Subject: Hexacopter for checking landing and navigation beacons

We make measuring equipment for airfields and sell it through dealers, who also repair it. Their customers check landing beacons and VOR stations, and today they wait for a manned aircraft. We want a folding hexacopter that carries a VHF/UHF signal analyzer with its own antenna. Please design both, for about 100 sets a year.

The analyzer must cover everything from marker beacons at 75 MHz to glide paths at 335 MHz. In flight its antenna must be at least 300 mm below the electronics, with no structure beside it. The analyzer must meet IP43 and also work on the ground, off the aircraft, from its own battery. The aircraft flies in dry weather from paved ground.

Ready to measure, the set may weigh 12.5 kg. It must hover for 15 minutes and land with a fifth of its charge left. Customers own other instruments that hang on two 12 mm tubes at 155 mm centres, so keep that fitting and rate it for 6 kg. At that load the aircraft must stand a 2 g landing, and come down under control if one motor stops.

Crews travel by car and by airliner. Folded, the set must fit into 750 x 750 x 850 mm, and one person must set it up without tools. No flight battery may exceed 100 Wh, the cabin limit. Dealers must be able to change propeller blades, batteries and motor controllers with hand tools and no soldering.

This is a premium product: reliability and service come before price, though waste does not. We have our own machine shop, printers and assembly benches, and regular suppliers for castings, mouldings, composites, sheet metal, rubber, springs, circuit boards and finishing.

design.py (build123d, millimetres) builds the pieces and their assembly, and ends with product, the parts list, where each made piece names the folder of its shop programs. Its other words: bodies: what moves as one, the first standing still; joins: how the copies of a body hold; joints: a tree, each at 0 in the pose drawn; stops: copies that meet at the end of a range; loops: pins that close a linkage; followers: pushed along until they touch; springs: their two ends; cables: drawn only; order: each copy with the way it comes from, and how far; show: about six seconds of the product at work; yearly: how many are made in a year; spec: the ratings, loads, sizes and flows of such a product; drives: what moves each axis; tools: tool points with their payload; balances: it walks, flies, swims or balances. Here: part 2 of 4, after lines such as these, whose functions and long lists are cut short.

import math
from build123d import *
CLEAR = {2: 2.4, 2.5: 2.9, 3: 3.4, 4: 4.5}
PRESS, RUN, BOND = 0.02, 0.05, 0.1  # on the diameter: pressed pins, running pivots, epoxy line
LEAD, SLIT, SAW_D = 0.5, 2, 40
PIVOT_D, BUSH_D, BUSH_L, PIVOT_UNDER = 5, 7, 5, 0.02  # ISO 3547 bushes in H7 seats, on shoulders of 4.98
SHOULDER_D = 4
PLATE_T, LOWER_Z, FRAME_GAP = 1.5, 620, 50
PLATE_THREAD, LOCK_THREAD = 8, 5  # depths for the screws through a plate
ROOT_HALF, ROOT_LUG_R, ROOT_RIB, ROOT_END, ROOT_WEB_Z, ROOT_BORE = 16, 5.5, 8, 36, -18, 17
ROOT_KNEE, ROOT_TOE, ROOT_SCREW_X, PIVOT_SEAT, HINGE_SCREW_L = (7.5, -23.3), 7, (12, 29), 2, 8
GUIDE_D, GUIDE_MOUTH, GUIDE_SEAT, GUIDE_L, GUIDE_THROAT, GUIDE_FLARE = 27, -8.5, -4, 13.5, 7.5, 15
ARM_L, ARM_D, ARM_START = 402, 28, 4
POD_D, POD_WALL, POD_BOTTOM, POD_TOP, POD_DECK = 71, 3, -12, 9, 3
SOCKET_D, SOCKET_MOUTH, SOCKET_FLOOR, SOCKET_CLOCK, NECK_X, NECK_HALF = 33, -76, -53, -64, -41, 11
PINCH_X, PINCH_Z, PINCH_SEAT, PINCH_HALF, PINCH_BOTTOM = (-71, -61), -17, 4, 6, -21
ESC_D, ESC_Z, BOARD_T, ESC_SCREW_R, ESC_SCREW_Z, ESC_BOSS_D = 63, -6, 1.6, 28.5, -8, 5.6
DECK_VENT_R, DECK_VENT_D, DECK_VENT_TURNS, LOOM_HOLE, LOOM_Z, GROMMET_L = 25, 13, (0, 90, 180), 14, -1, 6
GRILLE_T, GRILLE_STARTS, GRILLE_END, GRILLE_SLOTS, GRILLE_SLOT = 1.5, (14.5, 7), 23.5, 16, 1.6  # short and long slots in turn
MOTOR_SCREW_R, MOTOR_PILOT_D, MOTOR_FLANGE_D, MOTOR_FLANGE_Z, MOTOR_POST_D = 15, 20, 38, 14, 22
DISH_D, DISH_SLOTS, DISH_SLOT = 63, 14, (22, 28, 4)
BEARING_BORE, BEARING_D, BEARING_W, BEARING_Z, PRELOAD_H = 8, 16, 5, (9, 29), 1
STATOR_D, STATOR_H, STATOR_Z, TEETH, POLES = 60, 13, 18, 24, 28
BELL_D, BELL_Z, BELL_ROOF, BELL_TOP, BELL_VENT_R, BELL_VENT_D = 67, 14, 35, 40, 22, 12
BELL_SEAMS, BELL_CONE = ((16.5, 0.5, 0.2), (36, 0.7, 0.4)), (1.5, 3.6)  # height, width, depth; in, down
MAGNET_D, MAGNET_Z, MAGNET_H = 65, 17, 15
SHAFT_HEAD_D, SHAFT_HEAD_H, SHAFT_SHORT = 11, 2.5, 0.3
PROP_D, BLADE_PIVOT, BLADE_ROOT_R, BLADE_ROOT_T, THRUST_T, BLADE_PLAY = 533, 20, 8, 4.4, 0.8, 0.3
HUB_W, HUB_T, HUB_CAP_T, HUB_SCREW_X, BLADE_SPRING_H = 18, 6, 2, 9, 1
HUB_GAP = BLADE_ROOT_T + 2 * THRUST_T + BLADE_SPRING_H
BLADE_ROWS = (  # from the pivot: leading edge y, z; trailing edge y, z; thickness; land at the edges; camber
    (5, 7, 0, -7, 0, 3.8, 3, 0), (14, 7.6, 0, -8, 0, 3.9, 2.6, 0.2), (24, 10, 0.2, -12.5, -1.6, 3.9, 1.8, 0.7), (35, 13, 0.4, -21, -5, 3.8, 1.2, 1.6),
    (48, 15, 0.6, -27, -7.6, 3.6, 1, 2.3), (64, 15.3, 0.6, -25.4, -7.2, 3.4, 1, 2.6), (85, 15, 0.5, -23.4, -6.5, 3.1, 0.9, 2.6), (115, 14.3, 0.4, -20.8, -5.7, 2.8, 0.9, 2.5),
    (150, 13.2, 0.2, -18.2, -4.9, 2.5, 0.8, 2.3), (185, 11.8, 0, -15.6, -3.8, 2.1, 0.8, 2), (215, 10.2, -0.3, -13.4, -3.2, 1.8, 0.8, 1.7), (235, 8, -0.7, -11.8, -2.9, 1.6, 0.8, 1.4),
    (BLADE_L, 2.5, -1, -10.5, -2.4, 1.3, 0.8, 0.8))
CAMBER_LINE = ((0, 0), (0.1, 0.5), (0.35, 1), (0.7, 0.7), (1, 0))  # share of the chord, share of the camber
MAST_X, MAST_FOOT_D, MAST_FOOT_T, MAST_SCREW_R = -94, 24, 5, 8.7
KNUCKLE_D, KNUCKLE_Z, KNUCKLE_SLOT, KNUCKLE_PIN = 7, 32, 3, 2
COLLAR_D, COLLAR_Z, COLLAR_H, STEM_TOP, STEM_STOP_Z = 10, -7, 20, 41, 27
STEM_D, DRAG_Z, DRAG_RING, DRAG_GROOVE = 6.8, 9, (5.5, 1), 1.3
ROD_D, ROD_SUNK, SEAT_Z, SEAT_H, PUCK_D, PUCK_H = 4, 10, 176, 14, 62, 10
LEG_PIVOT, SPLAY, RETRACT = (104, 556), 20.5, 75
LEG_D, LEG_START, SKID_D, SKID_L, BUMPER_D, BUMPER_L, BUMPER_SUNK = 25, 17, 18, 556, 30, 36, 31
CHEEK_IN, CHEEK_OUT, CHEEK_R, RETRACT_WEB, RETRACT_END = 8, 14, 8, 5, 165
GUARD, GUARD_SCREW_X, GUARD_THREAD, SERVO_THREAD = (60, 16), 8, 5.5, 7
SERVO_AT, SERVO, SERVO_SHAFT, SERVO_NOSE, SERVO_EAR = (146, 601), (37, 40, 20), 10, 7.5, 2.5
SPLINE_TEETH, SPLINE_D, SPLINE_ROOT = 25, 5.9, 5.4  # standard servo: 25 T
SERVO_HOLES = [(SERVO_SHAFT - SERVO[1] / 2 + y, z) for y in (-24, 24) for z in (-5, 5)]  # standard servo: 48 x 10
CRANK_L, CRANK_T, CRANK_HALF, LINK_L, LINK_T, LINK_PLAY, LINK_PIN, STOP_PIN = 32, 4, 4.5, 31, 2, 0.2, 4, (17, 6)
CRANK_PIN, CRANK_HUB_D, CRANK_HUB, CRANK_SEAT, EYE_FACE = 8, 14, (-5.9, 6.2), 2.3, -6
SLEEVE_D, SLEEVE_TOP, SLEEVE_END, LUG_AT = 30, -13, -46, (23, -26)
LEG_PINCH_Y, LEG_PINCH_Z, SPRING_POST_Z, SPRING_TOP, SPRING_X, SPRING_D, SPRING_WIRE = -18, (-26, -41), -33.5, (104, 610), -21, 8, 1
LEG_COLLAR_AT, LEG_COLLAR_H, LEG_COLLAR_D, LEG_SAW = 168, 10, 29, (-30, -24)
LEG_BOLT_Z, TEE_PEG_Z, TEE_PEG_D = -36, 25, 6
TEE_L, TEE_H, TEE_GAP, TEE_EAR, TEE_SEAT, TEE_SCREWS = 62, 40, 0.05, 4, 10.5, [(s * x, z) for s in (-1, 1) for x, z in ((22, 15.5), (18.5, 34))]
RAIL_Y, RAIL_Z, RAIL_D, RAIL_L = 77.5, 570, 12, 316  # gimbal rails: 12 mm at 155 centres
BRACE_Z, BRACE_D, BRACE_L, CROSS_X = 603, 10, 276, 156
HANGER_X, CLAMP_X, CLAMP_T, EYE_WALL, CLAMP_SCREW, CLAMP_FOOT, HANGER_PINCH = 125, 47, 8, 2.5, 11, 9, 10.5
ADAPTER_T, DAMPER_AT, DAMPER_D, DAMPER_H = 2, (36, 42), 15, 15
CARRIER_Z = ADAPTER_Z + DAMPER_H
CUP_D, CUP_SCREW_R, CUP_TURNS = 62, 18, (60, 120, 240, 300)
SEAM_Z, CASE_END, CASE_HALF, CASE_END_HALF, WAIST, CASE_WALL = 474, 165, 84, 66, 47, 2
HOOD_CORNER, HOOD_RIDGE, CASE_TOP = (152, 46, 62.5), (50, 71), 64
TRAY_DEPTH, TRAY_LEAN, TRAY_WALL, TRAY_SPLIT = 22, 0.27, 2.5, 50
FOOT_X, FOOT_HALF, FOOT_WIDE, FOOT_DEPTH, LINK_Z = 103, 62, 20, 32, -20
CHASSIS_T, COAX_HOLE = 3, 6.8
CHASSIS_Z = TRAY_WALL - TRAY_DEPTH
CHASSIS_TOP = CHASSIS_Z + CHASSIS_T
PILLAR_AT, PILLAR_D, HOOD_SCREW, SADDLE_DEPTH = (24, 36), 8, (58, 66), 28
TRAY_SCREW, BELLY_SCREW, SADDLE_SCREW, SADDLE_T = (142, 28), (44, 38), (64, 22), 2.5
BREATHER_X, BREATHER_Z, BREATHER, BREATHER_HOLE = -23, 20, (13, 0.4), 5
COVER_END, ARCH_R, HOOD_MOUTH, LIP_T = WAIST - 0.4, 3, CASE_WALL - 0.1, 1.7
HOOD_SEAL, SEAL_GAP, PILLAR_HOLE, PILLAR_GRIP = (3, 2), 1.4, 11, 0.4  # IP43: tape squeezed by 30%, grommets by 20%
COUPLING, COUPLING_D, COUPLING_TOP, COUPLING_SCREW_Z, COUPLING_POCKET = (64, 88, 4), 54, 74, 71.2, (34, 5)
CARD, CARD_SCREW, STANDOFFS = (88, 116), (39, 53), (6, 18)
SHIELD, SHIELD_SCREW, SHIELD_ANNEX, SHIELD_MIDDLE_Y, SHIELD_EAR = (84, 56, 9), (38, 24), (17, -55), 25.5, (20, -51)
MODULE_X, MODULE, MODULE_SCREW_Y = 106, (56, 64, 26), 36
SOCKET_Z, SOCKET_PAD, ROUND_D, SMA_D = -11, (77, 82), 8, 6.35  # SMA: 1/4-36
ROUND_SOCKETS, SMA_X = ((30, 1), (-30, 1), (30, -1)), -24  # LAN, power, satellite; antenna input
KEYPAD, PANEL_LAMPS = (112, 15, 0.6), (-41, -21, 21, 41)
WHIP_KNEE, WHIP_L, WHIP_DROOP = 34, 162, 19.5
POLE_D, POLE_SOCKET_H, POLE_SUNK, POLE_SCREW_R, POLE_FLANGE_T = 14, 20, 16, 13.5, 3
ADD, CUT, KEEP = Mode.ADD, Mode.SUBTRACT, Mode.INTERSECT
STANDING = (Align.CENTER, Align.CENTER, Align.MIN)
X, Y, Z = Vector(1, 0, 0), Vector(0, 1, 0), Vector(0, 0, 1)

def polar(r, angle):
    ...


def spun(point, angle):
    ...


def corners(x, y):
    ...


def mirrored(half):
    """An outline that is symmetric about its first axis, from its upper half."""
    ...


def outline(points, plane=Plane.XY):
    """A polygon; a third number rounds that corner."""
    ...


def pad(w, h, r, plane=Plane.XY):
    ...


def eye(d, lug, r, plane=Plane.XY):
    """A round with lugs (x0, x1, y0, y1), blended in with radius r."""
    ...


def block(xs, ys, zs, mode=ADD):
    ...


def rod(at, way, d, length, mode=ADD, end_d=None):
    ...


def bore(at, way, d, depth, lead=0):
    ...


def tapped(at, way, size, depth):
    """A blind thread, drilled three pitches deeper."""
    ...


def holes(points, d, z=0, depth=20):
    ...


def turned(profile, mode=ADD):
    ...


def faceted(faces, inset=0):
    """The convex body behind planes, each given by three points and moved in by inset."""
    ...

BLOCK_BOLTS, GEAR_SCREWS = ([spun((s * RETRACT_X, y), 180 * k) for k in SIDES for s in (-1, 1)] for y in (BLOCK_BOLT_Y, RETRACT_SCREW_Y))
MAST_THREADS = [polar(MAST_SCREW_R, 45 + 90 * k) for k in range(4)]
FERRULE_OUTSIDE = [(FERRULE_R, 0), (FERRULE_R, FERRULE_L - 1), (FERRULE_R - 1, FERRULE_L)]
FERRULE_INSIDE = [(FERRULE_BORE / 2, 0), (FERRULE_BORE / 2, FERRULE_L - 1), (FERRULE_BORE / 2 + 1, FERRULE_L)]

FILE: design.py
def make_ferrule():
    # Bonded into the arm's tube, which it backs in the ring and beyond; two screws draw it down on the root's tongue, the outer with 750 N at full thrust
    with BuildPart() as part:
        turned(FERRULE_OUTSIDE + FERRULE_INSIDE[::-1])
        for x in ROOT_SCREW_X:
            bore((0, 0, x - ARM_START), X, 3, ARM_D)
    return part.part


def guide_flare():
    """The room in the loom guide: a bell mouth that bends the loom's middle at three diameters."""
    throat = GUIDE_THROAT / 2
    mouth = throat + GUIDE_FLARE - math.sqrt(GUIDE_FLARE ** 2 - GUIDE_L ** 2)
    with BuildPart() as flare:
        with BuildSketch(Plane.XZ):
            with BuildLine():
                RadiusArc((mouth, 0), (throat, GUIDE_L), GUIDE_FLARE)
                Polyline((throat, GUIDE_L), (0, GUIDE_L), (0, 0), (mouth, 0))
            make_face()
        revolve(axis=Axis.Z)
    return flare.part


def make_loom_guide():
    # Threaded on the loom before its plugs
    seat, grip, flare = GUIDE_SEAT - GUIDE_MOUTH, (ROOT_BORE - 2 * BOND) / 2, guide_flare()
    with BuildPart() as part:
        turned([(0, 0), (GUIDE_D / 2, 0), (GUIDE_D / 2 - 0.1, seat), (grip, seat), (grip, seat + 3), (grip - LEAD, seat + 3 + LEAD), (6.6, seat + 3 + LEAD), (6.2, GUIDE_L), (0, GUIDE_L)])
        add(flare, mode=CUT)
    return part.part


ESC_SCREWS = [polar(ESC_SCREW_R, 45 + 90 * k) for k in range(4)]
MOTOR_SCREWS = [polar(MOTOR_SCREW_R, 45 + 90 * k) for k in range(4)]
POD_ROOM = POD_D - 2 * POD_WALL


def make_motor_mount():
    half, ceiling, seat = SOCKET_D / 2, POD_TOP - POD_DECK, ESC_Z + BOARD_T
    flank = [(SOCKET_MOUTH, half + 1), (SOCKET_FLOOR - 1.6, half + 1), (NECK_X, POD_TOP, 6), (-20, POD_TOP), (-20, POD_BOTTOM), (NECK_X - 3, POD_BOTTOM, 6), (PINCH_X[1] + 4, PINCH_BOTTOM, 5), (SOCKET_MOUTH, PINCH_BOTTOM)]
    with BuildPart() as part:
        extrude(eye(SOCKET_D, [(-PINCH_HALF, PINCH_HALF, PINCH_BOTTOM, 0)], 5.5, Plane.YZ.offset(SOCKET_MOUTH)), NECK_X - SOCKET_MOUTH)
        extrude(outline(mirrored([(SOCKET_MOUTH, half + 1), (SOCKET_FLOOR - 2, half + 1), (NECK_X - 1, NECK_HALF, 6), (-20, NECK_HALF)])), 30, both=True, mode=KEEP)
        extrude(outline(flank, Plane.XZ), 30, both=True, mode=KEEP)
        extrude(eye(POD_D, [(NECK_X, 0, -NECK_HALF, NECK_HALF)], 5.5, Plane.XY.offset(POD_BOTTOM)), POD_TOP - POD_BOTTOM)
        # Room of the speed controller with four bosses
        bore((0, 0, POD_BOTTOM), Z, POD_ROOM, seat - POD_BOTTOM, LEAD)
        with BuildSketch(Plane.XY.offset(seat)) as room:
            Circle(POD_ROOM / 2)
            with PolarLocations(ESC_SCREW_R + 4, 4, 45):
                SlotCenterToCenter(8, ESC_BOSS_D, mode=CUT)
            fillet([v for v in room.vertices() if math.hypot(v.X, v.Y) > POD_ROOM / 2 - 0.01], 3.2)
        extrude(amount=ceiling - seat, mode=CUT)
        for at in ESC_SCREWS:
            tapped((*at, seat), Z, 2, 5.5)
        bore((0, 0, POD_TOP), -Z, MOTOR_PILOT_D, POD_DECK, LEAD)
        holes(MOTOR_SCREWS, CLEAR[3], ceiling)
        holes([polar(DECK_VENT_R, turn) for turn in DECK_VENT_TURNS], DECK_VENT_D, ceiling)
        # Slit socket for the tube
        bore((SOCKET_MOUTH, 0, 0), X, ARM_D + RUN, SOCKET_FLOOR - SOCKET_MOUTH, LEAD)
        bore((SOCKET_FLOOR, 0, LOOM_Z), X, LOOM_HOLE, 25)  # holds the loom's grommet and plug
        bore((SOCKET_CLOCK, 0, 0), Z, 3, SOCKET_D)  # a set screw enters the tube and keeps the rotor upright
        extrude(pad(2 * (PINCH_X[1] + 6 - SOCKET_MOUTH), SLIT, SLIT / 2 - 0.01, Plane((SOCKET_MOUTH, 0, PINCH_BOTTOM))), 9, mode=CUT)
        for x in PINCH_X:
            bore((x, 0, PINCH_Z), -Y, 2.5, half)
            bore((x, 0, PINCH_Z), Y, CLEAR[2.5], half)
            bore((x, PINCH_SEAT, PINCH_Z), Y, 5, half)
    return part.part


def make_vent_cover():
    with BuildPart() as part:
        rod((0, 0, POD_BOTTOM), Z, POD_ROOM - 0.4, GRILLE_T)
        with BuildSketch(Plane.XY.offset(POD_BOTTOM)):
            for n, start in enumerate(GRILLE_STARTS):
                with PolarLocations((start + GRILLE_END) / 2, GRILLE_SLOTS, 180 * n / GRILLE_SLOTS):
                    SlotCenterToCenter(GRILLE_END - start, GRILLE_SLOT)
        extrude(amount=GRILLE_T, mode=CUT)
        for at in ESC_SCREWS:
            rod((*at, POD_BOTTOM + GRILLE_T), Z, 7, ESC_Z - POD_BOTTOM - GRILLE_T, end_d=6.7)
            rod((*at, POD_BOTTOM), Z, 4.3, ESC_SCREW_Z - POD_BOTTOM, CUT, 4.1)
        holes(ESC_SCREWS, CLEAR[2], POD_BOTTOM)
    return part.part


ESC_FLAT, ESC_TURN = 28, 180  # four flats let the cooling air by
ESC_LOOM, ESC_PHASES, WIRE_HOLE = (9, -16.5), [(-23.5, y) for y in (8.5, 0, -8.5)], 2.4
ESC_SUPPLY = [(ESC_LOOM[0] + x, ESC_LOOM[1]) for x in (-3.4, 3.4)]
ESC_SIGNALS = [(ESC_LOOM[0] + x, ESC_LOOM[1] - 4.4) for x in (-2.6, 0)]  # throttle, telemetry


def make_speed_controller():
    # Its leads are 70 long: both plugs are mated while it hangs beside the open pod, and the leads then lie in loops above it
    with BuildPart() as part:
        rod((0, 0, 0), Z, ESC_D, BOARD_T)
        extrude(outline(corners(ESC_FLAT, ESC_FLAT)), BOARD_T, mode=KEEP)
        holes(ESC_SCREWS, 2.2)
        holes(ESC_PHASES + ESC_SUPPLY, WIRE_HOLE)
    return part.part


# Motor inside

POST_TOP = BEARING_Z[1] + BEARING_W
BASE_FOOT = POD_TOP - POD_DECK + 0.5
MOTOR_BASE_OUTSIDE = [(MOTOR_PILOT_D / 2 - 0.55, BASE_FOOT), (MOTOR_PILOT_D / 2 - 0.05, BASE_FOOT + LEAD), (MOTOR_PILOT_D / 2 - 0.05, POD_TOP), (MOTOR_FLANGE_D / 2, POD_TOP),
                      (MOTOR_FLANGE_D / 2, MOTOR_FLANGE_Z - 2), (DISH_D / 2, MOTOR_FLANGE_Z - 1), (DISH_D / 2, MOTOR_FLANGE_Z),
                      (12.5, MOTOR_FLANGE_Z), (12.5, STATOR_Z), (MOTOR_POST_D / 2 - 0.02, STATOR_Z), (MOTOR_POST_D / 2 - 0.02, POST_TOP - LEAD), (MOTOR_POST_D / 2 - 0.52, POST_TOP)]
# Two 688 bearings. The lower is pressed into an M7 seat, against the shoulder that takes the thrust; the upper slides in an H7 seat, on a wave washer that preloads both with 20 N
SEAT_R, FLOAT_R, PRELOAD_Z = (BEARING_D - 0.01) / 2, (BEARING_D + 0.01) / 2, BEARING_Z[1] - PRELOAD_H
MOTOR_BASE_INSIDE = [(SEAT_R + LEAD, BASE_FOOT), (SEAT_R, BASE_FOOT + LEAD), (SEAT_R, BEARING_Z[0] + BEARING_W), (7, BEARING_Z[0] + BEARING_W), (7, PRELOAD_Z),
                     (FLOAT_R, PRELOAD_Z), (FLOAT_R, POST_TOP - LEAD), (FLOAT_R + LEAD, POST_TOP)]


def make_motor_base():
    with BuildPart() as part:
        turned(MOTOR_BASE_OUTSIDE + MOTOR_BASE_INSIDE[::-1])
        holes(MOTOR_SCREWS, 3, POD_TOP, MOTOR_FLANGE_Z - POD_TOP)
        start, end, width = DISH_SLOT
        with BuildSketch(Plane.XY.offset(POD_TOP)):  # vents in the dish
            with PolarLocations((start + end) / 2, DISH_SLOTS):
                SlotCenterToCenter(end - start, width)
        extrude(amount=MOTOR_FLANGE_Z - POD_TOP, mode=CUT)
    return part.part


def make_stator():
    with BuildPart() as part:
        rod((0, 0, 0), Z, 36, STATOR_H)
        with BuildSketch():
            with PolarLocations(STATOR_D / 2 - 6.65, TEETH):
                Rectangle(13, 2)
            with PolarLocations(STATOR_D / 2 - 0.8, TEETH):
                Rectangle(1.3, 6)
        extrude(amount=STATOR_H)
        with Locations((0, 0, STATOR_H / 2)), PolarLocations(23.8, TEETH):
            Box(9, 4.6, STATOR_H + 5)
        bore((0, 0, 0), Z, MOTOR_POST_D, STATOR_H)
    return part.part


def make_magnet_ring():
    with BuildPart() as part:
        rod((0, 0, 0), Z, MAGNET_D - 0.06, MAGNET_H)
        bore((0, 0, 0), Z, MAGNET_D - 2, MAGNET_H)
        with PolarLocations(STATOR_D / 2 + 1.05, POLES):
            Box(1.5, 5.6, MAGNET_H, align=STANDING)
    return part.part


BELL_OUTSIDE = [(BELL_D / 2, BELL_Z), (BELL_D / 2, BELL_TOP - BELL_CONE[1]), (BELL_D / 2 - BELL_CONE[0], BELL_TOP)]
BELL_INSIDE = [(MAGNET_D / 2 + 0.3, BELL_Z), (MAGNET_D / 2, BELL_Z + 0.3), (MAGNET_D / 2, MAGNET_Z + MAGNET_H), (MAGNET_D / 2 - 1, MAGNET_Z + MAGNET_H), (MAGNET_D / 2 - 1, BELL_ROOF),
               (BEARING_BORE / 2, BELL_ROOF), (BEARING_BORE / 2, BELL_TOP - 0.3), (BEARING_BORE / 2 + 0.3, BELL_TOP)]
HUB_SCREWS = [(-HUB_SCREW_X, 0), (HUB_SCREW_X, 0)]
BLADE_PIVOTS = [(BLADE_PIVOT, 0), (-BLADE_PIVOT, 0)]


def make_bell():
    with BuildPart() as part:
        turned(BELL_OUTSIDE + BELL_INSIDE[::-1])
        for height, width, depth in BELL_SEAMS:
            turned([(BELL_D / 2 + x, height + z) for x, z in corners(depth, width / 2)], CUT)
        holes([polar(BELL_VENT_R, 45 * k) for k in range(8)], BELL_VENT_D, BELL_ROOF)  # two of them take the blades' nuts
        holes(HUB_SCREWS, 3, BELL_ROOF)
    return part.part


SHAFT_THREAD, JOURNAL_R = 9, (BEARING_BORE - 0.01) / 2  # g5: it slides in, and the retainer clamps both inner rings, spacer and shim against the bell
SHAFT_FOOT = BEARING_Z[0] + SHAFT_SHORT
SHAFT_OUTSIDE = [(JOURNAL_R - 0.4, SHAFT_FOOT), (JOURNAL_R, SHAFT_FOOT + 0.4), (JOURNAL_R, BELL_ROOF), (BEARING_BORE / 2 + PRESS, BELL_ROOF + 0.5), (BEARING_BORE / 2 + PRESS, BELL_TOP),
                 (SHAFT_HEAD_D / 2, BELL_TOP), (SHAFT_HEAD_D / 2, BELL_TOP + SHAFT_HEAD_H - LEAD), (SHAFT_HEAD_D / 2 - LEAD, BELL_TOP + SHAFT_HEAD_H)]


def solid(outside):
    """The section of a turned piece without a bore."""
    return [(0, outside[0][1]), *outside, (0, outside[-1][1])]


def make_motor_shaft():
    with BuildPart() as part:
        turned(solid(SHAFT_OUTSIDE))
        tapped((0, 0, SHAFT_FOOT), Z, 4, SHAFT_THREAD)
    return part.part


# Propeller

def hub_plate(thickness):
    extrude(pad(2 * BLADE_PIVOT + 14, HUB_W, 7), thickness)


def make_hub():
    with BuildPart() as part:
        hub_plate(HUB_T)
        for s in (-1, 1):  # ribs that carry the cap and stop the folded blades
            block((s * 6.2, s * (BLADE_PIVOT - BLADE_ROOT_R - BLADE_PLAY)), (-HUB_W / 2, HUB_W / 2), (HUB_T, HUB_T + HUB_GAP))
        bore((0, 0, 0), Z, SHAFT_HEAD_D + 0.1, HUB_T, 0.3)
        holes(HUB_SCREWS, CLEAR[3])
        holes(BLADE_PIVOTS, SHOULDER_D + RUN)
    return part.part


def make_hub_cap():
    # Each blade screw passes cap and hub, and a lock nut seats on its shoulder; three disc springs under the cap set the blade's friction
    with BuildPart() as part:
        hub_plate(HUB_CAP_T)
        holes(HUB_SCREWS, CLEAR[3])
        holes(BLADE_PIVOTS, SHOULDER_D + RUN)
        holes([(0, 0)], 7)
    return part.part


def camber_line(row, hand):
    x, y0, z0, y1, z1, _, _, camber = row
    return [Vector(x, hand * (y0 + (y1 - y0) * along), z0 + (z1 - z0) * along + camber * up) for along, up in CAMBER_LINE]


def aerofoil(row, hand):
    thickness, land = row[5:7]
    depths = (land, 0.7 * thickness + 0.3 * land, thickness, 0.6 * thickness + 0.4 * land, land)
    back, belly = ([p + Z * (s * depth / 2) for p, depth in zip(camber_line(row, hand), depths)] for s in (1, -1))
    skins = [Edge.make_spline(points, parameters=[0, 0.13, 0.37, 0.7, 1]) for points in (back, belly)]
    return Face(Wire([skins[0], Edge.make_line(back[-1], belly[-1]), skins[1], Edge.make_line(belly[0], back[0])]))


def make_blade(hand):
    """hand is 1 for a rotor that turns counter-clockwise seen from above, -1 for its mirror image; neighbours differ, so that their torques cancel."""
    with BuildPart() as part:
        loft([aerofoil(row, hand) for row in BLADE_ROWS])
        extrude(outline(mirrored([(-BLADE_ROOT_R, BLADE_ROOT_R, BLADE_ROOT_R - 0.1), (12, BLADE_ROOT_R, 2)])), BLADE_ROOT_T / 2, both=True)
        block((-BLADE_ROOT_R, 0.3 - BLADE_ROOT_R), (-4, 4), (-BLADE_ROOT_T, BLADE_ROOT_T), CUT)  # flat for the gate
        bore((0, 0, -BLADE_ROOT_T), Z, SHOULDER_D + 0.2, 2 * BLADE_ROOT_T)
    return part.part


def make_left_blade():
    return make_blade(1)


def make_right_blade():
    return make_blade(-1)


# Satellite mast

MAST_BASE_OUTSIDE = [(MAST_FOOT_D / 2, 0), (MAST_FOOT_D / 2, MAST_FOOT_T), (COLLAR_D / 2, MAST_FOOT_T), (COLLAR_D / 2, KNUCKLE_Z + COLLAR_Z), (KNUCKLE_D / 2, KNUCKLE_Z + COLLAR_Z),
                     (KNUCKLE_D / 2, KNUCKLE_Z + KNUCKLE_D / 2 - LEAD), (KNUCKLE_D / 2 - LEAD, KNUCKLE_Z + KNUCKLE_D / 2)]
STEM_SHOULDER, STEM_STEP = 5, STEM_STOP_Z - 2
STEM_OUTSIDE = [(KNUCKLE_D / 2, -KNUCKLE_D / 2), (KNUCKLE_D / 2, STEM_STEP), (STEM_D / 2, STEM_STEP + 0.1), (STEM_D / 2, STEM_TOP - LEAD), (STEM_D / 2 - LEAD, STEM_TOP)]
COLLAR_OUTSIDE = [(COLLAR_D / 2, 0), (COLLAR_D / 2, COLLAR_H - LEAD), (COLLAR_D / 2 - LEAD, COLLAR_H)]
COLLAR_INSIDE = [(KNUCKLE_D / 2 + 0.45, 0), (KNUCKLE_D / 2 + 0.05, 0.8), (KNUCKLE_D / 2 + 0.05, COLLAR_H)]
SEAT_OUTSIDE = [(3, 0), (4, 1), (4, SEAT_H - 4), (6, SEAT_H - 2), (16, SEAT_H - 2), (16, SEAT_H)]


def make_mast_base():
    with BuildPart() as part:
        turned(solid(MAST_BASE_OUTSIDE))
        block((-KNUCKLE_D, KNUCKLE_D), (-KNUCKLE_SLOT / 2, KNUCKLE_SLOT / 2), (KNUCKLE_Z - KNUCKLE_D / 2 - RUN, KNUCKLE_Z + KNUCKLE_D), CUT)
        bore((0, -KNUCKLE_D, KNUCKLE_Z), Y, KNUCKLE_PIN - PRESS, 2 * KNUCKLE_D)
        holes(MAST_THREADS, 2.5)  # screwed from under the upper plate
    return part.part


def make_mast_stem():
    r = KNUCKLE_D / 2
    with BuildPart() as part:
        turned(solid(STEM_OUTSIDE))
        for s in (-1, 1):  # the tongue; its square heel stops the mast upright
            block((-r, r), (s * (KNUCKLE_SLOT / 2 - RUN), s * r), (-r, STEM_SHOULDER), CUT)
        extrude(outline([(-r, -r, r - 0.1), (r, -r), (r, STEM_TOP), (-r, STEM_TOP)], Plane.XZ), r + 1, both=True, mode=KEEP)
        turned([(DRAG_RING[0] / 2 + 1 + x, DRAG_Z + z) for x, z in corners(1, DRAG_GROOVE / 2)], CUT)  # an O-ring here drags on the collar and keeps it down
        bore((0, -r, 0), Y, KNUCKLE_PIN + RUN, KNUCKLE_D)
        bore((0, -r, STEM_STOP_Z), Y, 2, KNUCKLE_D)
        bore((0, 0, STEM_TOP), -Z, ROD_D + BOND, ROD_SUNK)
    return part.part


def make_mast_collar():
    with BuildPart() as part:
        turned(COLLAR_OUTSIDE + COLLAR_INSIDE[::-1])
    return part.part


def make_puck_seat():
    with BuildPart() as part:
        turned(solid(SEAT_OUTSIDE))
        bore((0, 0, 0), Z, ROD_D + BOND, ROD_SUNK)
    return part.part


def make_puck():
    with BuildPart() as part:
        turned([(0, 0), (PUCK_D / 2, 0, 2), (PUCK_D / 2, PUCK_H - 3, 3), (PUCK_D / 4, PUCK_H, 30), (0, PUCK_H)])
    return part.part


# Retracting legs: a crank and twin links, 8 degrees past dead centre when the leg is down, which is more than the half tooth by which the spline can be off.
# Each servo has its own channel and reports its angle, so the controller learns each stop, rests the crank on it and knows that it is locked.

def on_leg(point, lift=0):
    y, z = spun(point, SPLAY + lift)
    return LEG_PIVOT[0] + y, LEG_PIVOT[1] + z


def crank_angle(lift, branch):
    y, z = (a - b for a, b in zip(on_leg(LUG_AT, lift), SERVO_AT))
    span = math.hypot(y, z)
    return math.degrees(math.atan2(z, y) + branch * math.acos((CRANK_L ** 2 + span ** 2 - LINK_L ** 2) / (2 * CRANK_L * span)))


def on_crank(point):
    return tuple(a + b for a, b in zip(SERVO_AT, spun(point, CRANK_DOWN)))


CRANK_DOWN = crank_angle(0, 1)
CRANK_TRAVEL = math.ceil(CRANK_DOWN - crank_angle(RETRACT, -1))
CRANK_END, LUG_END, STOP_AT = on_crank((CRANK_L, 0)), on_leg(LUG_AT), on_crank((STOP_PIN[0], CRANK_HALF + STOP_PIN[1] / 2))
RETRACT_SCREWS = BLOCK_BOLTS[:2] + GEAR_SCREWS[:2]
GUARD_SCREWS = [(s * GUARD_SCREW_X, RETRACT_END, SERVO_AT[1]) for s in (-1, 1)]


def make_retract_bracket():
    y, z = LEG_PIVOT
    inner, outer, web, keel = y - CHEEK_R, y + CHEEK_R, LOWER_Z - RETRACT_WEB, 578
    side = [(inner, LOWER_Z), (inner, z - CHEEK_R, CHEEK_R - 0.1), (outer, z - CHEEK_R, CHEEK_R - 0.1), (outer, keel, 6), (158, keel, 6), (RETRACT_END, 586, 4), (RETRACT_END, LOWER_Z)]
    near, low = SERVO_AT[0] - CHEEK_R, SERVO_AT[1] - CHEEK_R
    lug = [(near, low, CHEEK_R - 0.1), (RETRACT_END, low), (RETRACT_END, LOWER_Z), (near - 7, LOWER_Z), (near - 7, web), (near, web, 5.5)]
    window = Plane((CHEEK_IN, SERVO_AT[0] + SERVO_SHAFT - SERVO[1] / 2, SERVO_AT[1]), x_dir=Y, z_dir=X)
    with BuildPart() as part:
        extrude(outline(side, Plane.YZ), CHEEK_OUT, both=True)
        extrude(outline([(outer, keel - 8), (outer, web, 6), (RETRACT_END + 1, web), (RETRACT_END + 1, keel - 8)], Plane.YZ.offset(CHEEK_IN)), -CHEEK_IN - CHEEK_OUT, mode=CUT)
        extrude(outline([(-CHEEK_IN, z - 20), (CHEEK_IN, z - 20), (CHEEK_IN, web, 5.5), (-CHEEK_IN, web, 5.5)], Plane.XZ.offset(-inner)), -2 * CHEEK_R - 7, mode=CUT)
        extrude(outline(lug, Plane.YZ.offset(-CHEEK_OUT)), CHEEK_OUT + CHEEK_IN)  # end wall, and eye of the crank's pin
        extrude(pad(SERVO[1] + 0.6, SERVO[2] + 0.6, 2.2, window), CHEEK_OUT - CHEEK_IN, mode=CUT)
        extrude(pad(SERVO[1] + 0.6, SERVO[2] + 0.6, 3.2, window), EYE_FACE - CHEEK_IN, mode=CUT)
        bore((-CHEEK_OUT, *SERVO_AT), X, CRANK_PIN - PRESS, CHEEK_OUT, 0.3)
        for dy, dz in SERVO_HOLES:
            tapped((CHEEK_OUT, SERVO_AT[0] + dy, SERVO_AT[1] + dz), -X, 3, SERVO_THREAD)
        for at in GUARD_SCREWS:
            tapped(at, -Y, 3, GUARD_THREAD)
        bore((CHEEK_OUT, y, z), -X, PIVOT_D, 2 * CHEEK_OUT, 0.3)
        bore((CHEEK_OUT, *STOP_AT), -X, STOP_PIN[1] - PRESS, CHEEK_OUT)
        bore((-CHEEK_OUT, *SPRING_TOP), X, 3, CHEEK_OUT)
        for at in RETRACT_SCREWS:
            tapped((*at, LOWER_Z), -Z, 3, 9)
    return part.part


def make_servo_guard():
    # Across the bracket's end, between the servo and the folded arm
    with BuildPart() as part:
        extrude(pad(*GUARD, 2), PLATE_T)
        holes([(-GUARD_SCREW_X, 0), (GUARD_SCREW_X, 0)], CLEAR[3])
    return part.part


def make_servo():
    height, length, width = SERVO
    with BuildPart() as part:
        extrude(pad(length, width, 2.2, Plane((-SERVO_NOSE, SERVO_SHAFT - length / 2, 0), x_dir=Y, z_dir=X)), height)
        block((0, SERVO_EAR), (SERVO_SHAFT - length - 7, SERVO_SHAFT + 7), (-9, 9))
        for y, z in SERVO_HOLES:
            bore((0, y, z), X, CLEAR[3], SERVO_EAR)
        bore((-SERVO_NOSE, 0, 0), X, 7.1, 5)
    return part.part


def serration(play=0):
    return [polar(((SPLINE_ROOT if k % 2 else SPLINE_D) + play) / 2, 180 * k / SPLINE_TEETH) for k in range(2 * SPLINE_TEETH)]


def make_servo_output():
    nose = CHEEK_OUT - SERVO_NOSE - 0.1
    with BuildPart() as part:
        rod((0, 0, nose), Z, 7, 5)
        extrude(outline(serration(), Plane.XY.offset(nose)), CRANK_SEAT + 0.2 - nose)
    return part.part

def make_crank():
    with BuildPart() as part:
        extrude(eye(CRANK_HUB_D, [(0, CRANK_L, -CRANK_HALF, CRANK_HALF)], 4), CRANK_T / 2, both=True)
        rod((CRANK_L, 0, -CRANK_T / 2), Z, 2 * CRANK_HALF, CRANK_T)
        rod((0, 0, CRANK_HUB[0]), Z, CRANK_HUB_D, CRANK_HUB[1] - CRANK_HUB[0])
        bore((0, 0, CRANK_HUB[0]), Z, CRANK_PIN + RUN, CRANK_SEAT - CRANK_HUB[0], 0.3)
        extrude(outline(serration(RUN)), CRANK_HUB[1], mode=CUT)  # takes the servo's 25 T spline; shut in between eye and servo, it needs no horn screw
        holes([(CRANK_L, 0)], LINK_PIN + 0.03, -CRANK_T)
    return part.part


def make_link():
    with BuildPart() as part:
        with BuildSketch():
            with Locations((LINK_L / 2, 0)):
                SlotCenterToCenter(LINK_L, 8)
        extrude(amount=LINK_T)
        holes([(0, 0), (LINK_L, 0)], LINK_PIN - PRESS)
    return part.part


def make_leg_socket():
    half, tongue, (lug_y, lug_z) = SLEEVE_D / 2, CHEEK_IN - 0.1, LUG_AT
    inner, tip = LEG_PINCH_Y - 4, lug_y + CRANK_HALF
    side = [(-CHEEK_R, CHEEK_R, CHEEK_R - 0.1), (CHEEK_R, CHEEK_R, CHEEK_R - 0.1), (CHEEK_R, SLEEVE_TOP, 3.2), (half + 1, SLEEVE_TOP), (tip, lug_z + 3, 3), (tip, lug_z - 3, 3), (half + 1, SLEEVE_END), (inner, SLEEVE_END),
            (inner, LEG_PINCH_Z[0] + 4, 3), (-half - 1, SLEEVE_TOP), (-CHEEK_R, SLEEVE_TOP, 3.2)]
    with BuildPart() as part:
        extrude(eye(SLEEVE_D, [(-PINCH_HALF, PINCH_HALF, inner, 0), (-CRANK_T / 2, CRANK_T / 2, 0, tip)], 4.2, Plane.XY.offset(SLEEVE_END)), SLEEVE_TOP - SLEEVE_END)
        block((-tongue, tongue), (-12, 12), (SLEEVE_TOP, CHEEK_R))
        extrude(outline(side, Plane.YZ), half + 1, both=True, mode=KEEP)
        bore((0, 0, SLEEVE_END), Z, LEG_D + RUN, -SLEEVE_END - LEG_START, LEAD)
        bore((tongue, 0, 0), -X, BUSH_D, 2 * tongue, 0.3)
        bore((0, 0, LEG_BOLT_Z), X, 3.1, half)  # a bolt through the tube sets the skid square and keeps it so
        bore((0, 0, LEG_BOLT_Z), -X, 3, half)
        bore((-half, lug_y, lug_z), X, LINK_PIN + 0.03, SLEEVE_D)
        with BuildSketch(Plane.YZ):  # sawn slit
            SlotCenterPoint((LEG_SAW[0], SLEEVE_END), LEG_SAW, SAW_D)
        extrude(amount=SLIT / 2, both=True, mode=CUT)
        for z in LEG_PINCH_Z:
            bore((0, LEG_PINCH_Y, z), -X, 2.5, half)
            bore((0, LEG_PINCH_Y, z), X, CLEAR[2.5], half)
            bore((PINCH_SEAT, LEG_PINCH_Y, z), X, 5, half)
        bore((-half, LEG_PINCH_Y, SPRING_POST_Z), X, 3, SLEEVE_D)
        bore((-PINCH_HALF, LEG_PINCH_Y, SPRING_POST_Z), -X, 5, half)
    return part.part


SPRING_ENDS = [Vector(SPRING_X, *SPRING_TOP), Vector(SPRING_X, *on_leg((LEG_PINCH_Y, SPRING_POST_Z)))]
SPRING_WAY = (SPRING_ENDS[1] - SPRING_ENDS[0]).normalized()
SPRING_HOOK = SPRING_WAY * (SHOULDER_D + SPRING_WIRE) / 2  # from a post's axis to the spring's end
SPRING_L, SPRING_FREE, SPRING_COILS = (SPRING_ENDS[1] - SPRING_ENDS[0] + SPRING_HOOK * 2).length, 66, 50


def make_spring():
    inside, eye_z = SPRING_D - 2 * SPRING_WIRE, (SPRING_D - SPRING_WIRE) / 2
    with BuildPart() as part:
        rod((0, 0, 0), Z, SPRING_D, SPRING_L)
        bore((0, 0, 0), Z, inside, SPRING_L)
        for z in (eye_z, SPRING_L - eye_z):  # the eyes go round the posts
            bore((0, -SPRING_D, z), Y, inside - 0.02, 2 * SPRING_D)
    return part.part


def pinch(y, thickness):
    """A slit on -y with an M2.5 screw across it."""
    block((-SLIT / 2, SLIT / 2), (y - 5, y + 7), (0, thickness), CUT)
    bore((0, y, thickness / 2), -X, 2.5, 12)
    bore((0, y, thickness / 2), X, CLEAR[2.5], 12)
    bore((PINCH_SEAT, y, thickness / 2), X, 5, 12)


def make_leg_collar():
    with BuildPart() as part:
        extrude(eye(LEG_COLLAR_D, [(-PINCH_HALF, PINCH_HALF, LEG_PINCH_Y - 3.5, 0)], 3.2), LEG_COLLAR_H)
        bore((0, 0, LEG_COLLAR_H), -Z, LEG_D + RUN, LEG_COLLAR_H, LEAD)
        pinch(LEG_PINCH_Y, LEG_COLLAR_H)
    return part.part


def tee_core():
    """The room of leg and skid in a tee; the leg's floor has draft."""
    with BuildPart() as core:
        rod((0, 0, TEE_SEAT - 1), Z, LEG_D, 2 * TEE_H)
        split(bisect_by=Plane((0, LEG_D / 2, TEE_SEAT)).rotated((1, 0, 0)))
        rod((-TEE_L, 0, 0), X, SKID_D, 2 * TEE_L)
        loft([outline([(-w, low), (w, low), (w, high), (-w, high)], Plane.XZ.offset(-y)) for y, w, low, high in ((0, 9, 3.6, 8.6), (10.5, 3.5, 5.2, 8.4))])  # cores out the crotch
    return core.part


def tee_bounds():
    with BuildPart() as bounds:
        extrude(outline([(-TEE_L / 2, -20), (TEE_L / 2, -20), (TEE_L / 2, TEE_H), (-TEE_L / 2, TEE_H)], Plane.XZ.offset(-TEE_GAP)), 20, dir=Y, taper=3)
    return bounds.part


def make_tee_half():
    # The ears of both halves meet as the tubes are gripped, so the screws do not bend them
    core, bounds = tee_core(), tee_bounds()
    with BuildPart() as part:
        rod((-TEE_L / 2, 0, 0), X, SKID_D + 6, TEE_L)
        turned([(0, -2), (10, -2), (LEG_D / 2 + 2.5, TEE_SEAT), (LEG_D / 2 + 2.5, TEE_H), (0, TEE_H)])
        ears = [(-27, 5), (27, 5), (27, 19.5, 3.5), (14, 19.5), (14, 30), (22.5, 30, 3.5), (22.5, 38, 3.5), (-22.5, 38, 3.5), (-22.5, 30, 3.5), (-14, 30), (-14, 19.5), (-27, 19.5, 3.5)]
        extrude(outline(ears, Plane.XZ), TEE_GAP + TEE_EAR, dir=Y)
        add(bounds, mode=KEEP)
        add(core, mode=CUT)
        rod((0, SKID_D / 2 + 0.5, 0), -Y, 3, 2.2)  # locates the skid
        rod((0, LEG_D / 2 + 0.5, TEE_PEG_Z), -Y, TEE_PEG_D, 2.5)  # keys the leg: 400 N on each peg in a 2 g landing on the skid's end
        for x, z in TEE_SCREWS:
            bore((x, 0, z), Y, CLEAR[2.5], 5)
    return part.part


def make_bumper():
    r, mid = BUMPER_D / 2, BUMPER_L / 2
    with BuildPart() as part:
        turned([(SKID_D / 2 + 1, 0), (11.5, 0), (r - 1.2, 8, 20), (r - 0.9, mid - 3), (r, mid - 2.5), (r, mid + 2.5), (r - 0.9, mid + 3), (r - 1.2, 28, 14), (10, BUMPER_L, 4), (0, BUMPER_L),
                (0, BUMPER_SUNK), (SKID_D / 2 - 0.2, BUMPER_SUNK), (SKID_D / 2 - 0.2, 1.5)])
    return part.part


# Payload rails and adapter

def make_hanger():
    rail, brace = RAIL_Z - LOWER_Z, BRACE_Z - LOWER_Z
    with BuildPart() as part:
        extrude(eye(RAIL_D + 2 * EYE_WALL, [(-4.5, 4.5, 0, 17), (-5, 5, -HANGER_PINCH - 3.5, 0)], 3.2), CLAMP_T)
        extrude(eye(BRACE_D + 2 * EYE_WALL, [(-4.5, 4.5, rail - brace + 16, -brace)], 3.2, Plane((0, brace - rail, 0))), CLAMP_T)
        bore((0, 0, CLAMP_T), -Z, RAIL_D + RUN, CLAMP_T, LEAD)
        bore((0, brace - rail, CLAMP_T), -Z, BRACE_D + BOND, CLAMP_T, LEAD)
        pinch(-HANGER_PINCH, CLAMP_T)
        tapped((0, -rail, CLAMP_T / 2), -Y, 3, PLATE_THREAD)
    return part.part


def make_rail_clamp():
    # One screw holds the adapter and draws the slit shut
    r = RAIL_D / 2 + EYE_WALL
    with BuildPart() as part:
        extrude(outline([(-CLAMP_SCREW - 4, -CLAMP_FOOT), (r, -CLAMP_FOOT, r - 1), (r, r, r - 1), (-CLAMP_SCREW - 4, r, 3)]), CLAMP_T)
        bore((0, 0, CLAMP_T), -Z, RAIL_D + RUN, CLAMP_T, LEAD)
        block((-CLAMP_SCREW - 5, 0), (-SLIT / 2, SLIT / 2), (0, CLAMP_T), CUT)
        bore((-CLAMP_SCREW, 0, CLAMP_T / 2), Y, 3, r)
        bore((-CLAMP_SCREW, 0, CLAMP_T / 2), -Y, CLEAR[3], CLAMP_FOOT)
    return part.part


CROSS_END = RAIL_D / 2 + 2


def make_elbow():
    with BuildPart() as part:
        turned([(0, -12), (7.5, -12), (7.5, 10, 5), (0, 10)])
        rod((0, 0, 0), -Y, BRACE_D + 3.6, 18)
        bore((0, 0, -12), Z, RAIL_D + 0.4, 12 + RAIL_L / 2 - CROSS_X, LEAD)
        bore((0, -18, 0), Y, BRACE_D + 0.4, 18 - CROSS_END, LEAD)
    return part.part


def make_tube_cap():
    with BuildPart() as part:
        turned([(BRACE_D / 2 - 0.15, -7), (6.2, -7), (6.2, 3, 3), (0, 3), (0, 0), (BRACE_D / 2 - 0.15, 0)])
    return part.part


CUP_SCREWS = [polar(CUP_SCREW_R, 90 * k) for k in range(4)]
CLAMP_SCREWS = corners(CLAMP_X, RAIL_Y - CLAMP_SCREW)


def make_rail_plate():
    with BuildPart() as part:
        extrude(pad(2 * CLAMP_X + 16, 2 * RAIL_Y - 6, 6), ADAPTER_T)
        holes([(0, 0)], CUP_D + 10)
        holes(CLAMP_SCREWS + corners(*DAMPER_AT), CLEAR[3])
        for s in (-1, 1):
            extrude(pad(50, 22, 6, Plane((0, s * 55, 0))), ADAPTER_T, mode=CUT)
    return part.part


def make_carrier_plate():
    with BuildPart() as part:
        extrude(pad(2 * DAMPER_AT[0] + 16, 2 * DAMPER_AT[1] + 16, 8), ADAPTER_T)
        holes(CUP_SCREWS + corners(*DAMPER_AT), CLEAR[3])
        holes([(0, 0)], 22)
        for s in (-1, 1):
            extrude(pad(44, 14, 6, Plane((0, s * 37, 0))), ADAPTER_T, mode=CUT)
    return part.part


def make_damper():
    with BuildPart() as part:
        r = DAMPER_D / 2
        turned([(0, 0), (r, 0), (r, 2), (r - 1.5, DAMPER_H / 2, 12), (r, DAMPER_H - 2), (r, DAMPER_H), (0, DAMPER_H)])
        bore((0, 0, 0), Z, 3, 5)
        bore((0, 0, DAMPER_H), -Z, 3, 5)
    return part.part


CUP_MOUTH, CUP_TOP = CASE_TOP + COUPLING[2] + 0.2, CARRIER_Z - SEAM_Z
CUP_OUTSIDE = [(CUP_D / 2, CUP_MOUTH), (CUP_D / 2, CUP_TOP - 1), (CUP_D / 2 - 1, CUP_TOP)]
CUP_INSIDE = [(COUPLING_D / 2 + 0.55, CUP_MOUTH), (COUPLING_D / 2 + 0.05, CUP_MOUTH + LEAD), (COUPLING_D / 2 + 0.05, COUPLING_TOP), (COUPLING_D / 2 - 1, COUPLING_TOP), (COUPLING_D / 2 - 1, CUP_TOP - 5), (11, CUP_TOP - 5), (11, CUP_TOP)]


def make_coupling_cup():
    with BuildPart() as part:
        turned(CUP_OUTSIDE + CUP_INSIDE[::-1])
        holes(CUP_SCREWS, 3, CUP_TOP - 5)
        for turn in CUP_TURNS:
            bore((0, 0, COUPLING_SCREW_Z), (*polar(1, turn), 0), CLEAR[3], CUP_D)
    return part.part


# Analyzer

def both_sides(*faces):
    return [[(x, s * y, z) for x, y, z in face] for face in faces for s in (1, -1)]


def level(z):
    return [(0, 0, z), (1, 0, z), (0, 1, z)]


CASE_TAPER = (CASE_HALF - CASE_END_HALF) / (CASE_END - WAIST)
CASE_LEAN = (CASE_HALF - CASE_TAPER * (HOOD_CORNER[0] - WAIST) - HOOD_CORNER[1]) / HOOD_CORNER[2]
HOOD_FACES = [*both_sides([(WAIST, CASE_HALF, 0), (CASE_END, CASE_END_HALF, 0), HOOD_CORNER], [HOOD_CORNER, (WAIST, CASE_HALF - CASE_LEAN * 63, 63), (WAIST, *HOOD_RIDGE)]),
              [HOOD_CORNER, (WAIST, *HOOD_RIDGE), (WAIST, 0, HOOD_RIDGE[1])], [HOOD_CORNER, (CASE_END, CASE_END_HALF, 0), (CASE_END, 0, 0)]]
TRAY_HALF, TRAY_END = CASE_HALF - 1, CASE_END - 0.5
TRAY_FLANKS = both_sides([(WAIST, TRAY_HALF, 0), (WAIST + 1, TRAY_HALF - CASE_TAPER, 0), (WAIST, TRAY_HALF - TRAY_LEAN, -1)])
TRAY_WAIST = both_sides([(0, TRAY_HALF, 0), (1, TRAY_HALF, 0), (0, TRAY_HALF - TRAY_LEAN, -1)])
TRAY_FRONT = [(TRAY_END, 0, 0), (TRAY_END, 1, 0), (TRAY_END - TRAY_LEAN, 0, -1)]
PANEL = Plane((TRAY_END + TRAY_LEAN * SOCKET_Z, 0, SOCKET_Z), x_dir=Y, z_dir=(1, 0, -TRAY_LEAN))
FLANK = Plane((BREATHER_X, CASE_LEAN * BREATHER_Z - TRAY_HALF, BREATHER_Z), x_dir=X, z_dir=(0, -1, CASE_LEAN))
HOOD_SCREWS, SADDLE_SCREWS, END_SCREWS, BELLY_SCREWS = corners(*HOOD_SCREW), corners(*SADDLE_SCREW), corners(*TRAY_SCREW), corners(*BELLY_SCREW)
POLE_SCREWS = [polar(POLE_SCREW_R, 120 * k) for k in range(3)]


def arch(inset, r=ARCH_R):
    """The section of the analyzer's waist above the seam."""
    half = TRAY_HALF - inset * math.hypot(1, CASE_LEAN)
    top = CASE_TOP - inset
    return [(-half, 0), (half, 0), (half - CASE_LEAN * top, top, r), (CASE_LEAN * top - half, top, r)]


def lip(above=0):
    """The section of the cover's lip, or of what stands so far above it; it follows the hood's mouth at an even gap."""
    return arch(HOOD_MOUTH + SEAL_GAP - above, ARCH_R - SEAL_GAP + above)


def make_hood():
    skin, room = faceted(HOOD_FACES), faceted(HOOD_FACES, CASE_WALL)
    with BuildPart() as part:
        add(skin)
        block((WAIST, 200), (-100, 100), (0, 100), KEEP)
        fillet([e for e in part.edges() if e.center().Z > 1 and e.center().X > WAIST + 1], 1.5)
        add(room.split(Plane.YZ.offset(WAIST + CASE_WALL)), mode=CUT)
        extrude(outline(arch(HOOD_MOUTH), Plane.YZ.offset(WAIST)), CASE_WALL + 2.3, mode=CUT)
        for s in (-1, 1):  # posts with inserts, ribbed to the wall
            x, y = HOOD_SCREW[0], s * HOOD_SCREW[1]
            rod((x, y, CHASSIS_TOP), Z, 8, 26 - CHASSIS_TOP)
            flank = CASE_HALF - CASE_TAPER * (x - WAIST) - 1.2
            extrude(outline([(y, 0), (s * flank, 0), (y, (flank - HOOD_SCREW[1]) / CASE_LEAN)], Plane.YZ.offset(x)), 1, both=True)
            bore((x, y, CHASSIS_TOP), Z, 4, 7)
    return part.part


def make_saddle():
    outside, inside = faceted(TRAY_FLANKS, -2.2), faceted([*TRAY_FLANKS, level(0.35 - TRAY_DEPTH)], -0.35)
    with BuildPart() as part:
        extrude(outline([(WAIST, -0.2), (WAIST, -SADDLE_DEPTH, 2), (73, -SADDLE_DEPTH, 2), (85, -0.2, 2)], Plane.XZ), 100, both=True)
        add(outside, mode=KEEP)
        add(inside, mode=CUT)
        block((0, 100), (6 - HOOD_SCREW[1], HOOD_SCREW[1] - 6), (-40, -TRAY_DEPTH - SADDLE_T), CUT)
        holes(HOOD_SCREWS + SADDLE_SCREWS, CLEAR[3], -SADDLE_DEPTH, SADDLE_DEPTH - TRAY_DEPTH)
        holes(HOOD_SCREWS, 6.2, -SADDLE_DEPTH, 2)
    return part.part


def make_case_cover():
    with BuildPart() as part:
        extrude(outline(arch(0), Plane.YZ), COVER_END, both=True)
        extrude(outline(lip(), Plane.YZ), WAIST + 3, both=True)  # lips under the hoods, which carry their seals
        extrude(outline(arch(CASE_WALL), Plane.YZ), WAIST - 2.4, both=True, mode=CUT)
        extrude(outline(arch(HOOD_MOUTH + SEAL_GAP + LIP_T, 1), Plane.YZ), WAIST + 3, both=True, mode=CUT)
        holes(corners(*PILLAR_AT), PILLAR_HOLE, CASE_TOP - CASE_WALL)  # a grommet seals each pillar, under the coupling
        bore(FLANK.origin, -FLANK.z_dir, BREATHER_HOLE, CASE_WALL + 1)  # under the breather
    return part.part


def make_hood_seal():
    # Stuck on the cover's lip, against its end face; the hood's end wall presses it
    width, thickness = HOOD_SEAL
    with BuildPart() as part:
        extrude(outline(lip(thickness), Plane.YZ.offset(COVER_END)), width)
        extrude(outline(lip(), Plane.YZ.offset(COVER_END)), width, mode=CUT)
    return part.part


def make_breather():
    with BuildPart() as part:
        rod((0, 0, 0), Z, *BREATHER)
    return part.part


def make_middle_tray():
    rear = [[(-x, y, z) for x, y, z in face] for face in TRAY_FLANKS]
    faces = [*TRAY_WAIST, *TRAY_FLANKS, *rear, level(-TRAY_DEPTH)]
    skin, room = faceted(faces), faceted(faces, TRAY_WALL)
    sockets = [(x, s, ROUND_D) for x, s in ROUND_SOCKETS] + [(SMA_X, -1, SMA_D)]
    with BuildPart() as part:
        add(skin)
        add(room, mode=CUT)
        block((-TRAY_SPLIT, TRAY_SPLIT), (-100, 100), (-TRAY_DEPTH, 0), KEEP)  # one tray in three lengths
        for x, s, d in sockets:
            rod((x, s * SOCKET_PAD[0], SOCKET_Z), Y * s, d + 5.5, SOCKET_PAD[1] - SOCKET_PAD[0])
            bore((x, s * SOCKET_PAD[0], SOCKET_Z), Y * -s, d + 3.6, 5)
            bore((x, s * SOCKET_PAD[0], SOCKET_Z), Y * s, d + 0.4, 8)
        holes(corners(*PILLAR_AT), PILLAR_D + 0.6, -TRAY_DEPTH, TRAY_WALL)
        holes(POLE_SCREWS + BELLY_SCREWS, CLEAR[3], -TRAY_DEPTH, TRAY_WALL)
        holes([(0, 0)], COAX_HOLE, -TRAY_DEPTH, TRAY_WALL)
    return part.part


def foot_section(inset, plane):
    """The six-sided face at each end of a foot: its upper half is a recess in the tray's side."""
    return outline([(FOOT_X + s * (w - inset), z) for s in (1, -1) for w, z in ((12, -FOOT_DEPTH + inset), (FOOT_WIDE, -TRAY_DEPTH), (14, -11 - inset))[::s]], plane)


def end_tray():
    faces = [*TRAY_FLANKS, TRAY_FRONT, level(-TRAY_DEPTH)]
    skin, room = faceted(faces), faceted(faces, TRAY_WALL)
    with BuildPart() as tray:
        add(skin)
        add(room, mode=CUT)
        for s in (-1, 1):
            extrude(foot_section(-TRAY_WALL, Plane.XZ.offset(s * (TRAY_WALL - FOOT_HALF))), 30, dir=Y * s)
        add(skin, mode=KEEP)
        block((TRAY_SPLIT, 200), (-100, 100), (-TRAY_DEPTH, 0), KEEP)
        extrude(foot_section(0, Plane.XZ), FOOT_HALF, both=True)
        block((FOOT_X - 21, FOOT_X + 21), (TRAY_WALL - FOOT_HALF, FOOT_HALF - TRAY_WALL), (CHASSIS_Z, 0), CUT)
        extrude(foot_section(TRAY_WALL, Plane.XZ), FOOT_HALF - TRAY_WALL, both=True, mode=CUT)
        block((FOOT_X - FOOT_WIDE + TRAY_WALL, FOOT_X + FOOT_WIDE - TRAY_WALL), (TRAY_WALL - FOOT_HALF, FOOT_HALF - TRAY_WALL), (-TRAY_DEPTH, 0), CUT)
        for s in (-1, 1):
            extrude(foot_section(0, Plane.XZ.offset(-s * FOOT_HALF)), 30, dir=Y * s, mode=CUT)
        holes(END_SCREWS + SADDLE_SCREWS + HOOD_SCREWS, CLEAR[3], -TRAY_DEPTH, TRAY_WALL)
    return tray.part


def make_front_tray():
    tray = end_tray()
    with BuildPart() as part:
        add(tray)
        extrude(pad(KEYPAD[0] + 0.4, KEYPAD[1] + 0.4, 2, PANEL), -KEYPAD[2], mode=CUT)
        extrude(pad(12, 4, 1.5, PANEL), -TRAY_WALL - 1, mode=CUT)  # the keypad's tail
    return part.part


def make_rear_tray():
    tray = end_tray()
    with BuildPart() as part:
        add(tray)
        bore((FOOT_X, -FOOT_HALF, LINK_Z), Y, SMA_D + 0.4, TRAY_WALL)
        bore((FOOT_X, FOOT_HALF, LINK_Z), -Y, SMA_D + 0.4, TRAY_WALL)
    return part.part


def make_keypad():
    with BuildPart() as part:
        extrude(pad(KEYPAD[0], KEYPAD[1], 2), -KEYPAD[2])
        extrude(pad(11, 7.5, 1), 0.5)
    return part.part


def make_panel_lamp():
    with BuildPart() as part:
        block((-2.7, 2.7), (-1.2, 1.2), (0, 0.3))
    return part.part


MODULE_SCREWS = corners(MODULE_X, MODULE_SCREW_Y)
CHASSIS_THREADS = END_SCREWS + BELLY_SCREWS + SADDLE_SCREWS + POLE_SCREWS + MODULE_SCREWS + corners(*CARD_SCREW)


def make_chassis():
    # Carries boards, modules, trays and antenna
    quarter = [(149, 34, 4), (120, 41, 4), (72, 41, 6), (63, 71, 3), (52, 71, 3), (44, 58, 4)]
    with BuildPart() as part:
        extrude(outline(mirrored([*quarter, *((-x, y, r) for x, y, r in reversed(quarter))])), CHASSIS_T)
        for s in (-1, 1):
            extrude(pad(56, 56, 6, Plane((s * MODULE_X, 0, 0))), CHASSIS_T, mode=CUT)
            extrude(pad(34, 54, 6, Plane((s * 39, 0, 0))), CHASSIS_T, mode=CUT)
            extrude(pad(30, 28, 6, Plane((0, s * 36, 0))), CHASSIS_T, mode=CUT)
        holes(CHASSIS_THREADS, 3)
        holes(HOOD_SCREWS, CLEAR[3])
        holes(corners(*PILLAR_AT), CLEAR[4])
        holes([(0, 0)], COAX_HOLE)
    return part.part


PILLAR_L, PILLAR_THREAD = CASE_TOP - CHASSIS_TOP, 10
PILLAR_OUTSIDE = [(PILLAR_D / 2 - LEAD, 0), (PILLAR_D / 2, LEAD), (PILLAR_D / 2, PILLAR_L - LEAD), (PILLAR_D / 2 - LEAD, PILLAR_L)]


def make_pillar():
    # Passes the cover, and its lower screw's head the tray: coupling, pillars and chassis are tightened metal on metal
    with BuildPart() as part:
        turned(solid(PILLAR_OUTSIDE))
        tapped((0, 0, 0), Z, 4, PILLAR_THREAD)
        tapped((0, 0, PILLAR_L), -Z, 4, PILLAR_THREAD)
    return part.part


def make_coupling():
    with BuildPart() as part:
        extrude(pad(*COUPLING[:2], 4, Plane.XY.offset(CASE_TOP)), COUPLING[2])
        turned([(0, CASE_TOP), (COUPLING_D / 2, CASE_TOP), (COUPLING_D / 2, COUPLING_TOP - LEAD), (COUPLING_D / 2 - LEAD, COUPLING_TOP), (0, COUPLING_TOP)])
        holes(corners(*PILLAR_AT), CLEAR[4], CASE_TOP)
        holes(corners(*PILLAR_AT), 8, CASE_TOP + 2)
        bore((0, 0, CASE_TOP), Z, *COUPLING_POCKET)  # lightens it
        holes([*(polar(22, 90 * k) for k in range(4)), *(polar(12, 90 * k) for k in range(4))], 3, COUPLING_TOP - 3)
        for turn in CUP_TURNS:
            tapped((*polar(COUPLING_D / 2, turn), COUPLING_SCREW_Z), (*polar(-1, turn), 0), 3, 7)
    return part.part


SHIELD_SCREWS = [*corners(*SHIELD_SCREW), *(at for s in (-1, 1) for at in ((0, s * SHIELD_MIDDLE_Y), (s * SHIELD_EAR[0], SHIELD_EAR[1])))]


def card():
    extrude(pad(*CARD, 3), BOARD_T)
    holes(corners(*CARD_SCREW), 3.2)
    holes(corners(*PILLAR_AT), PILLAR_D + 2)


def make_receiver_board():
    with BuildPart() as part:
        card()
        holes(SHIELD_SCREWS, 2.7)
    return part.part


def make_processor_board():
    with BuildPart() as part:
        card()
    return part.part


def make_shield():
    # Three chambers: preselector and preamplifier; mixer, IF stages and converter; synthesizer. Nickel-plated, it is screwed down on a bare ground land under all its walls
    (length, width, height), (half, end), (ear_x, ear_y) = SHIELD, SHIELD_ANNEX, SHIELD_EAR
    side = [(ear_x + 3.5, end, 3), (ear_x + 3.5, ear_y + 3.5, 3), (half, ear_y + 3.5, 3.2), (half, -width / 2, 3.2), (length / 2, -width / 2, 4), (length / 2, width / 2, 4)]
    with BuildPart() as part:
        extrude(outline([*side, *((-x, y, r) for x, y, r in reversed(side))]), height)
        for s in (-1, 1):
            chamber = [(1, width / 2 - 2, 5), (SHIELD_SCREW[0] - 4, width / 2 - 2, 3.2), (SHIELD_SCREW[0] - 4, SHIELD_SCREW[1] - 4, 1), (length / 2 - 2, SHIELD_SCREW[1] - 4, 3.2)]
            extrude(outline([(s * x, y, r) for x, y, r in mirrored(chamber)]), height - 1.5, mode=CUT)
        extrude(pad(2 * half - 4, -end - width / 2 - 2, 3.2, Plane((0, (end + 2 - width / 2) / 2, 0))), height - 1.5, mode=CUT)
        holes(SHIELD_SCREWS, 2.5)
    return part.part


def make_module():
    # The analyzer's battery and its data link have the same case
    with BuildPart() as part:
        extrude(pad(*MODULE[:2], 4), MODULE[2])
        extrude(pad(14, 2 * MODULE_SCREW_Y + 9, 3), 2)
        holes([(0, -MODULE_SCREW_Y), (0, MODULE_SCREW_Y)], CLEAR[3])
    return part.part


def make_socket(d, wall, tail=6):
    """A bulkhead socket, set in from behind a wall."""
    with BuildPart() as part:
        rod((0, 0, -wall), -Z, d + 3, 2)
        rod((0, 0, -wall - tail), Z, d, wall + tail + 8)
        bore((0, 0, 8), -Z, d - 2, 3)
    return part.part


def make_socket_nut(d):
    with BuildPart() as part:
        extrude(outline([polar((d + 3) / math.sqrt(3), 60 * k) for k in range(6)]), 2.5)
        bore((0, 0, 0), Z, d, 2.5)
    return part.part


def make_supply_plug():
    with BuildPart() as part:
        rod((0, 0, 3), Z, 11, 17)
        rod((0, 0, 14), X, 8, 14)
        bore((0, 0, 3), Z, ROUND_D, 5.5)
    return part.part


def make_whip():
    """A link antenna with its knuckle, drooping toward +x."""
    with BuildPart() as part:
        turned([(0, 3), (5.5, 3), (6.5, 5), (6.5, WHIP_KNEE + 3, 5), (0, WHIP_KNEE + 3)])
        blade = Plane((0, 0, WHIP_KNEE - 3), x_dir=Y, z_dir=(polar(1, WHIP_DROOP)[1], 0, polar(1, WHIP_DROOP)[0]))
        extrude(pad(10, 10.5, 3, blade), WHIP_L)
        bore((0, 0, 3), Z, SMA_D, 5.5)
    return part.part


# Dipole

POLE_SOCKET_OUTSIDE = [(POLE_D / 2 + 2, -POLE_SOCKET_H), (POLE_D / 2 + 3, 1 - POLE_SOCKET_H), (POLE_D / 2 + 3, -POLE_FLANGE_T), (POLE_SCREW_R + 4, -POLE_FLANGE_T), (POLE_SCREW_R + 4, 0)]
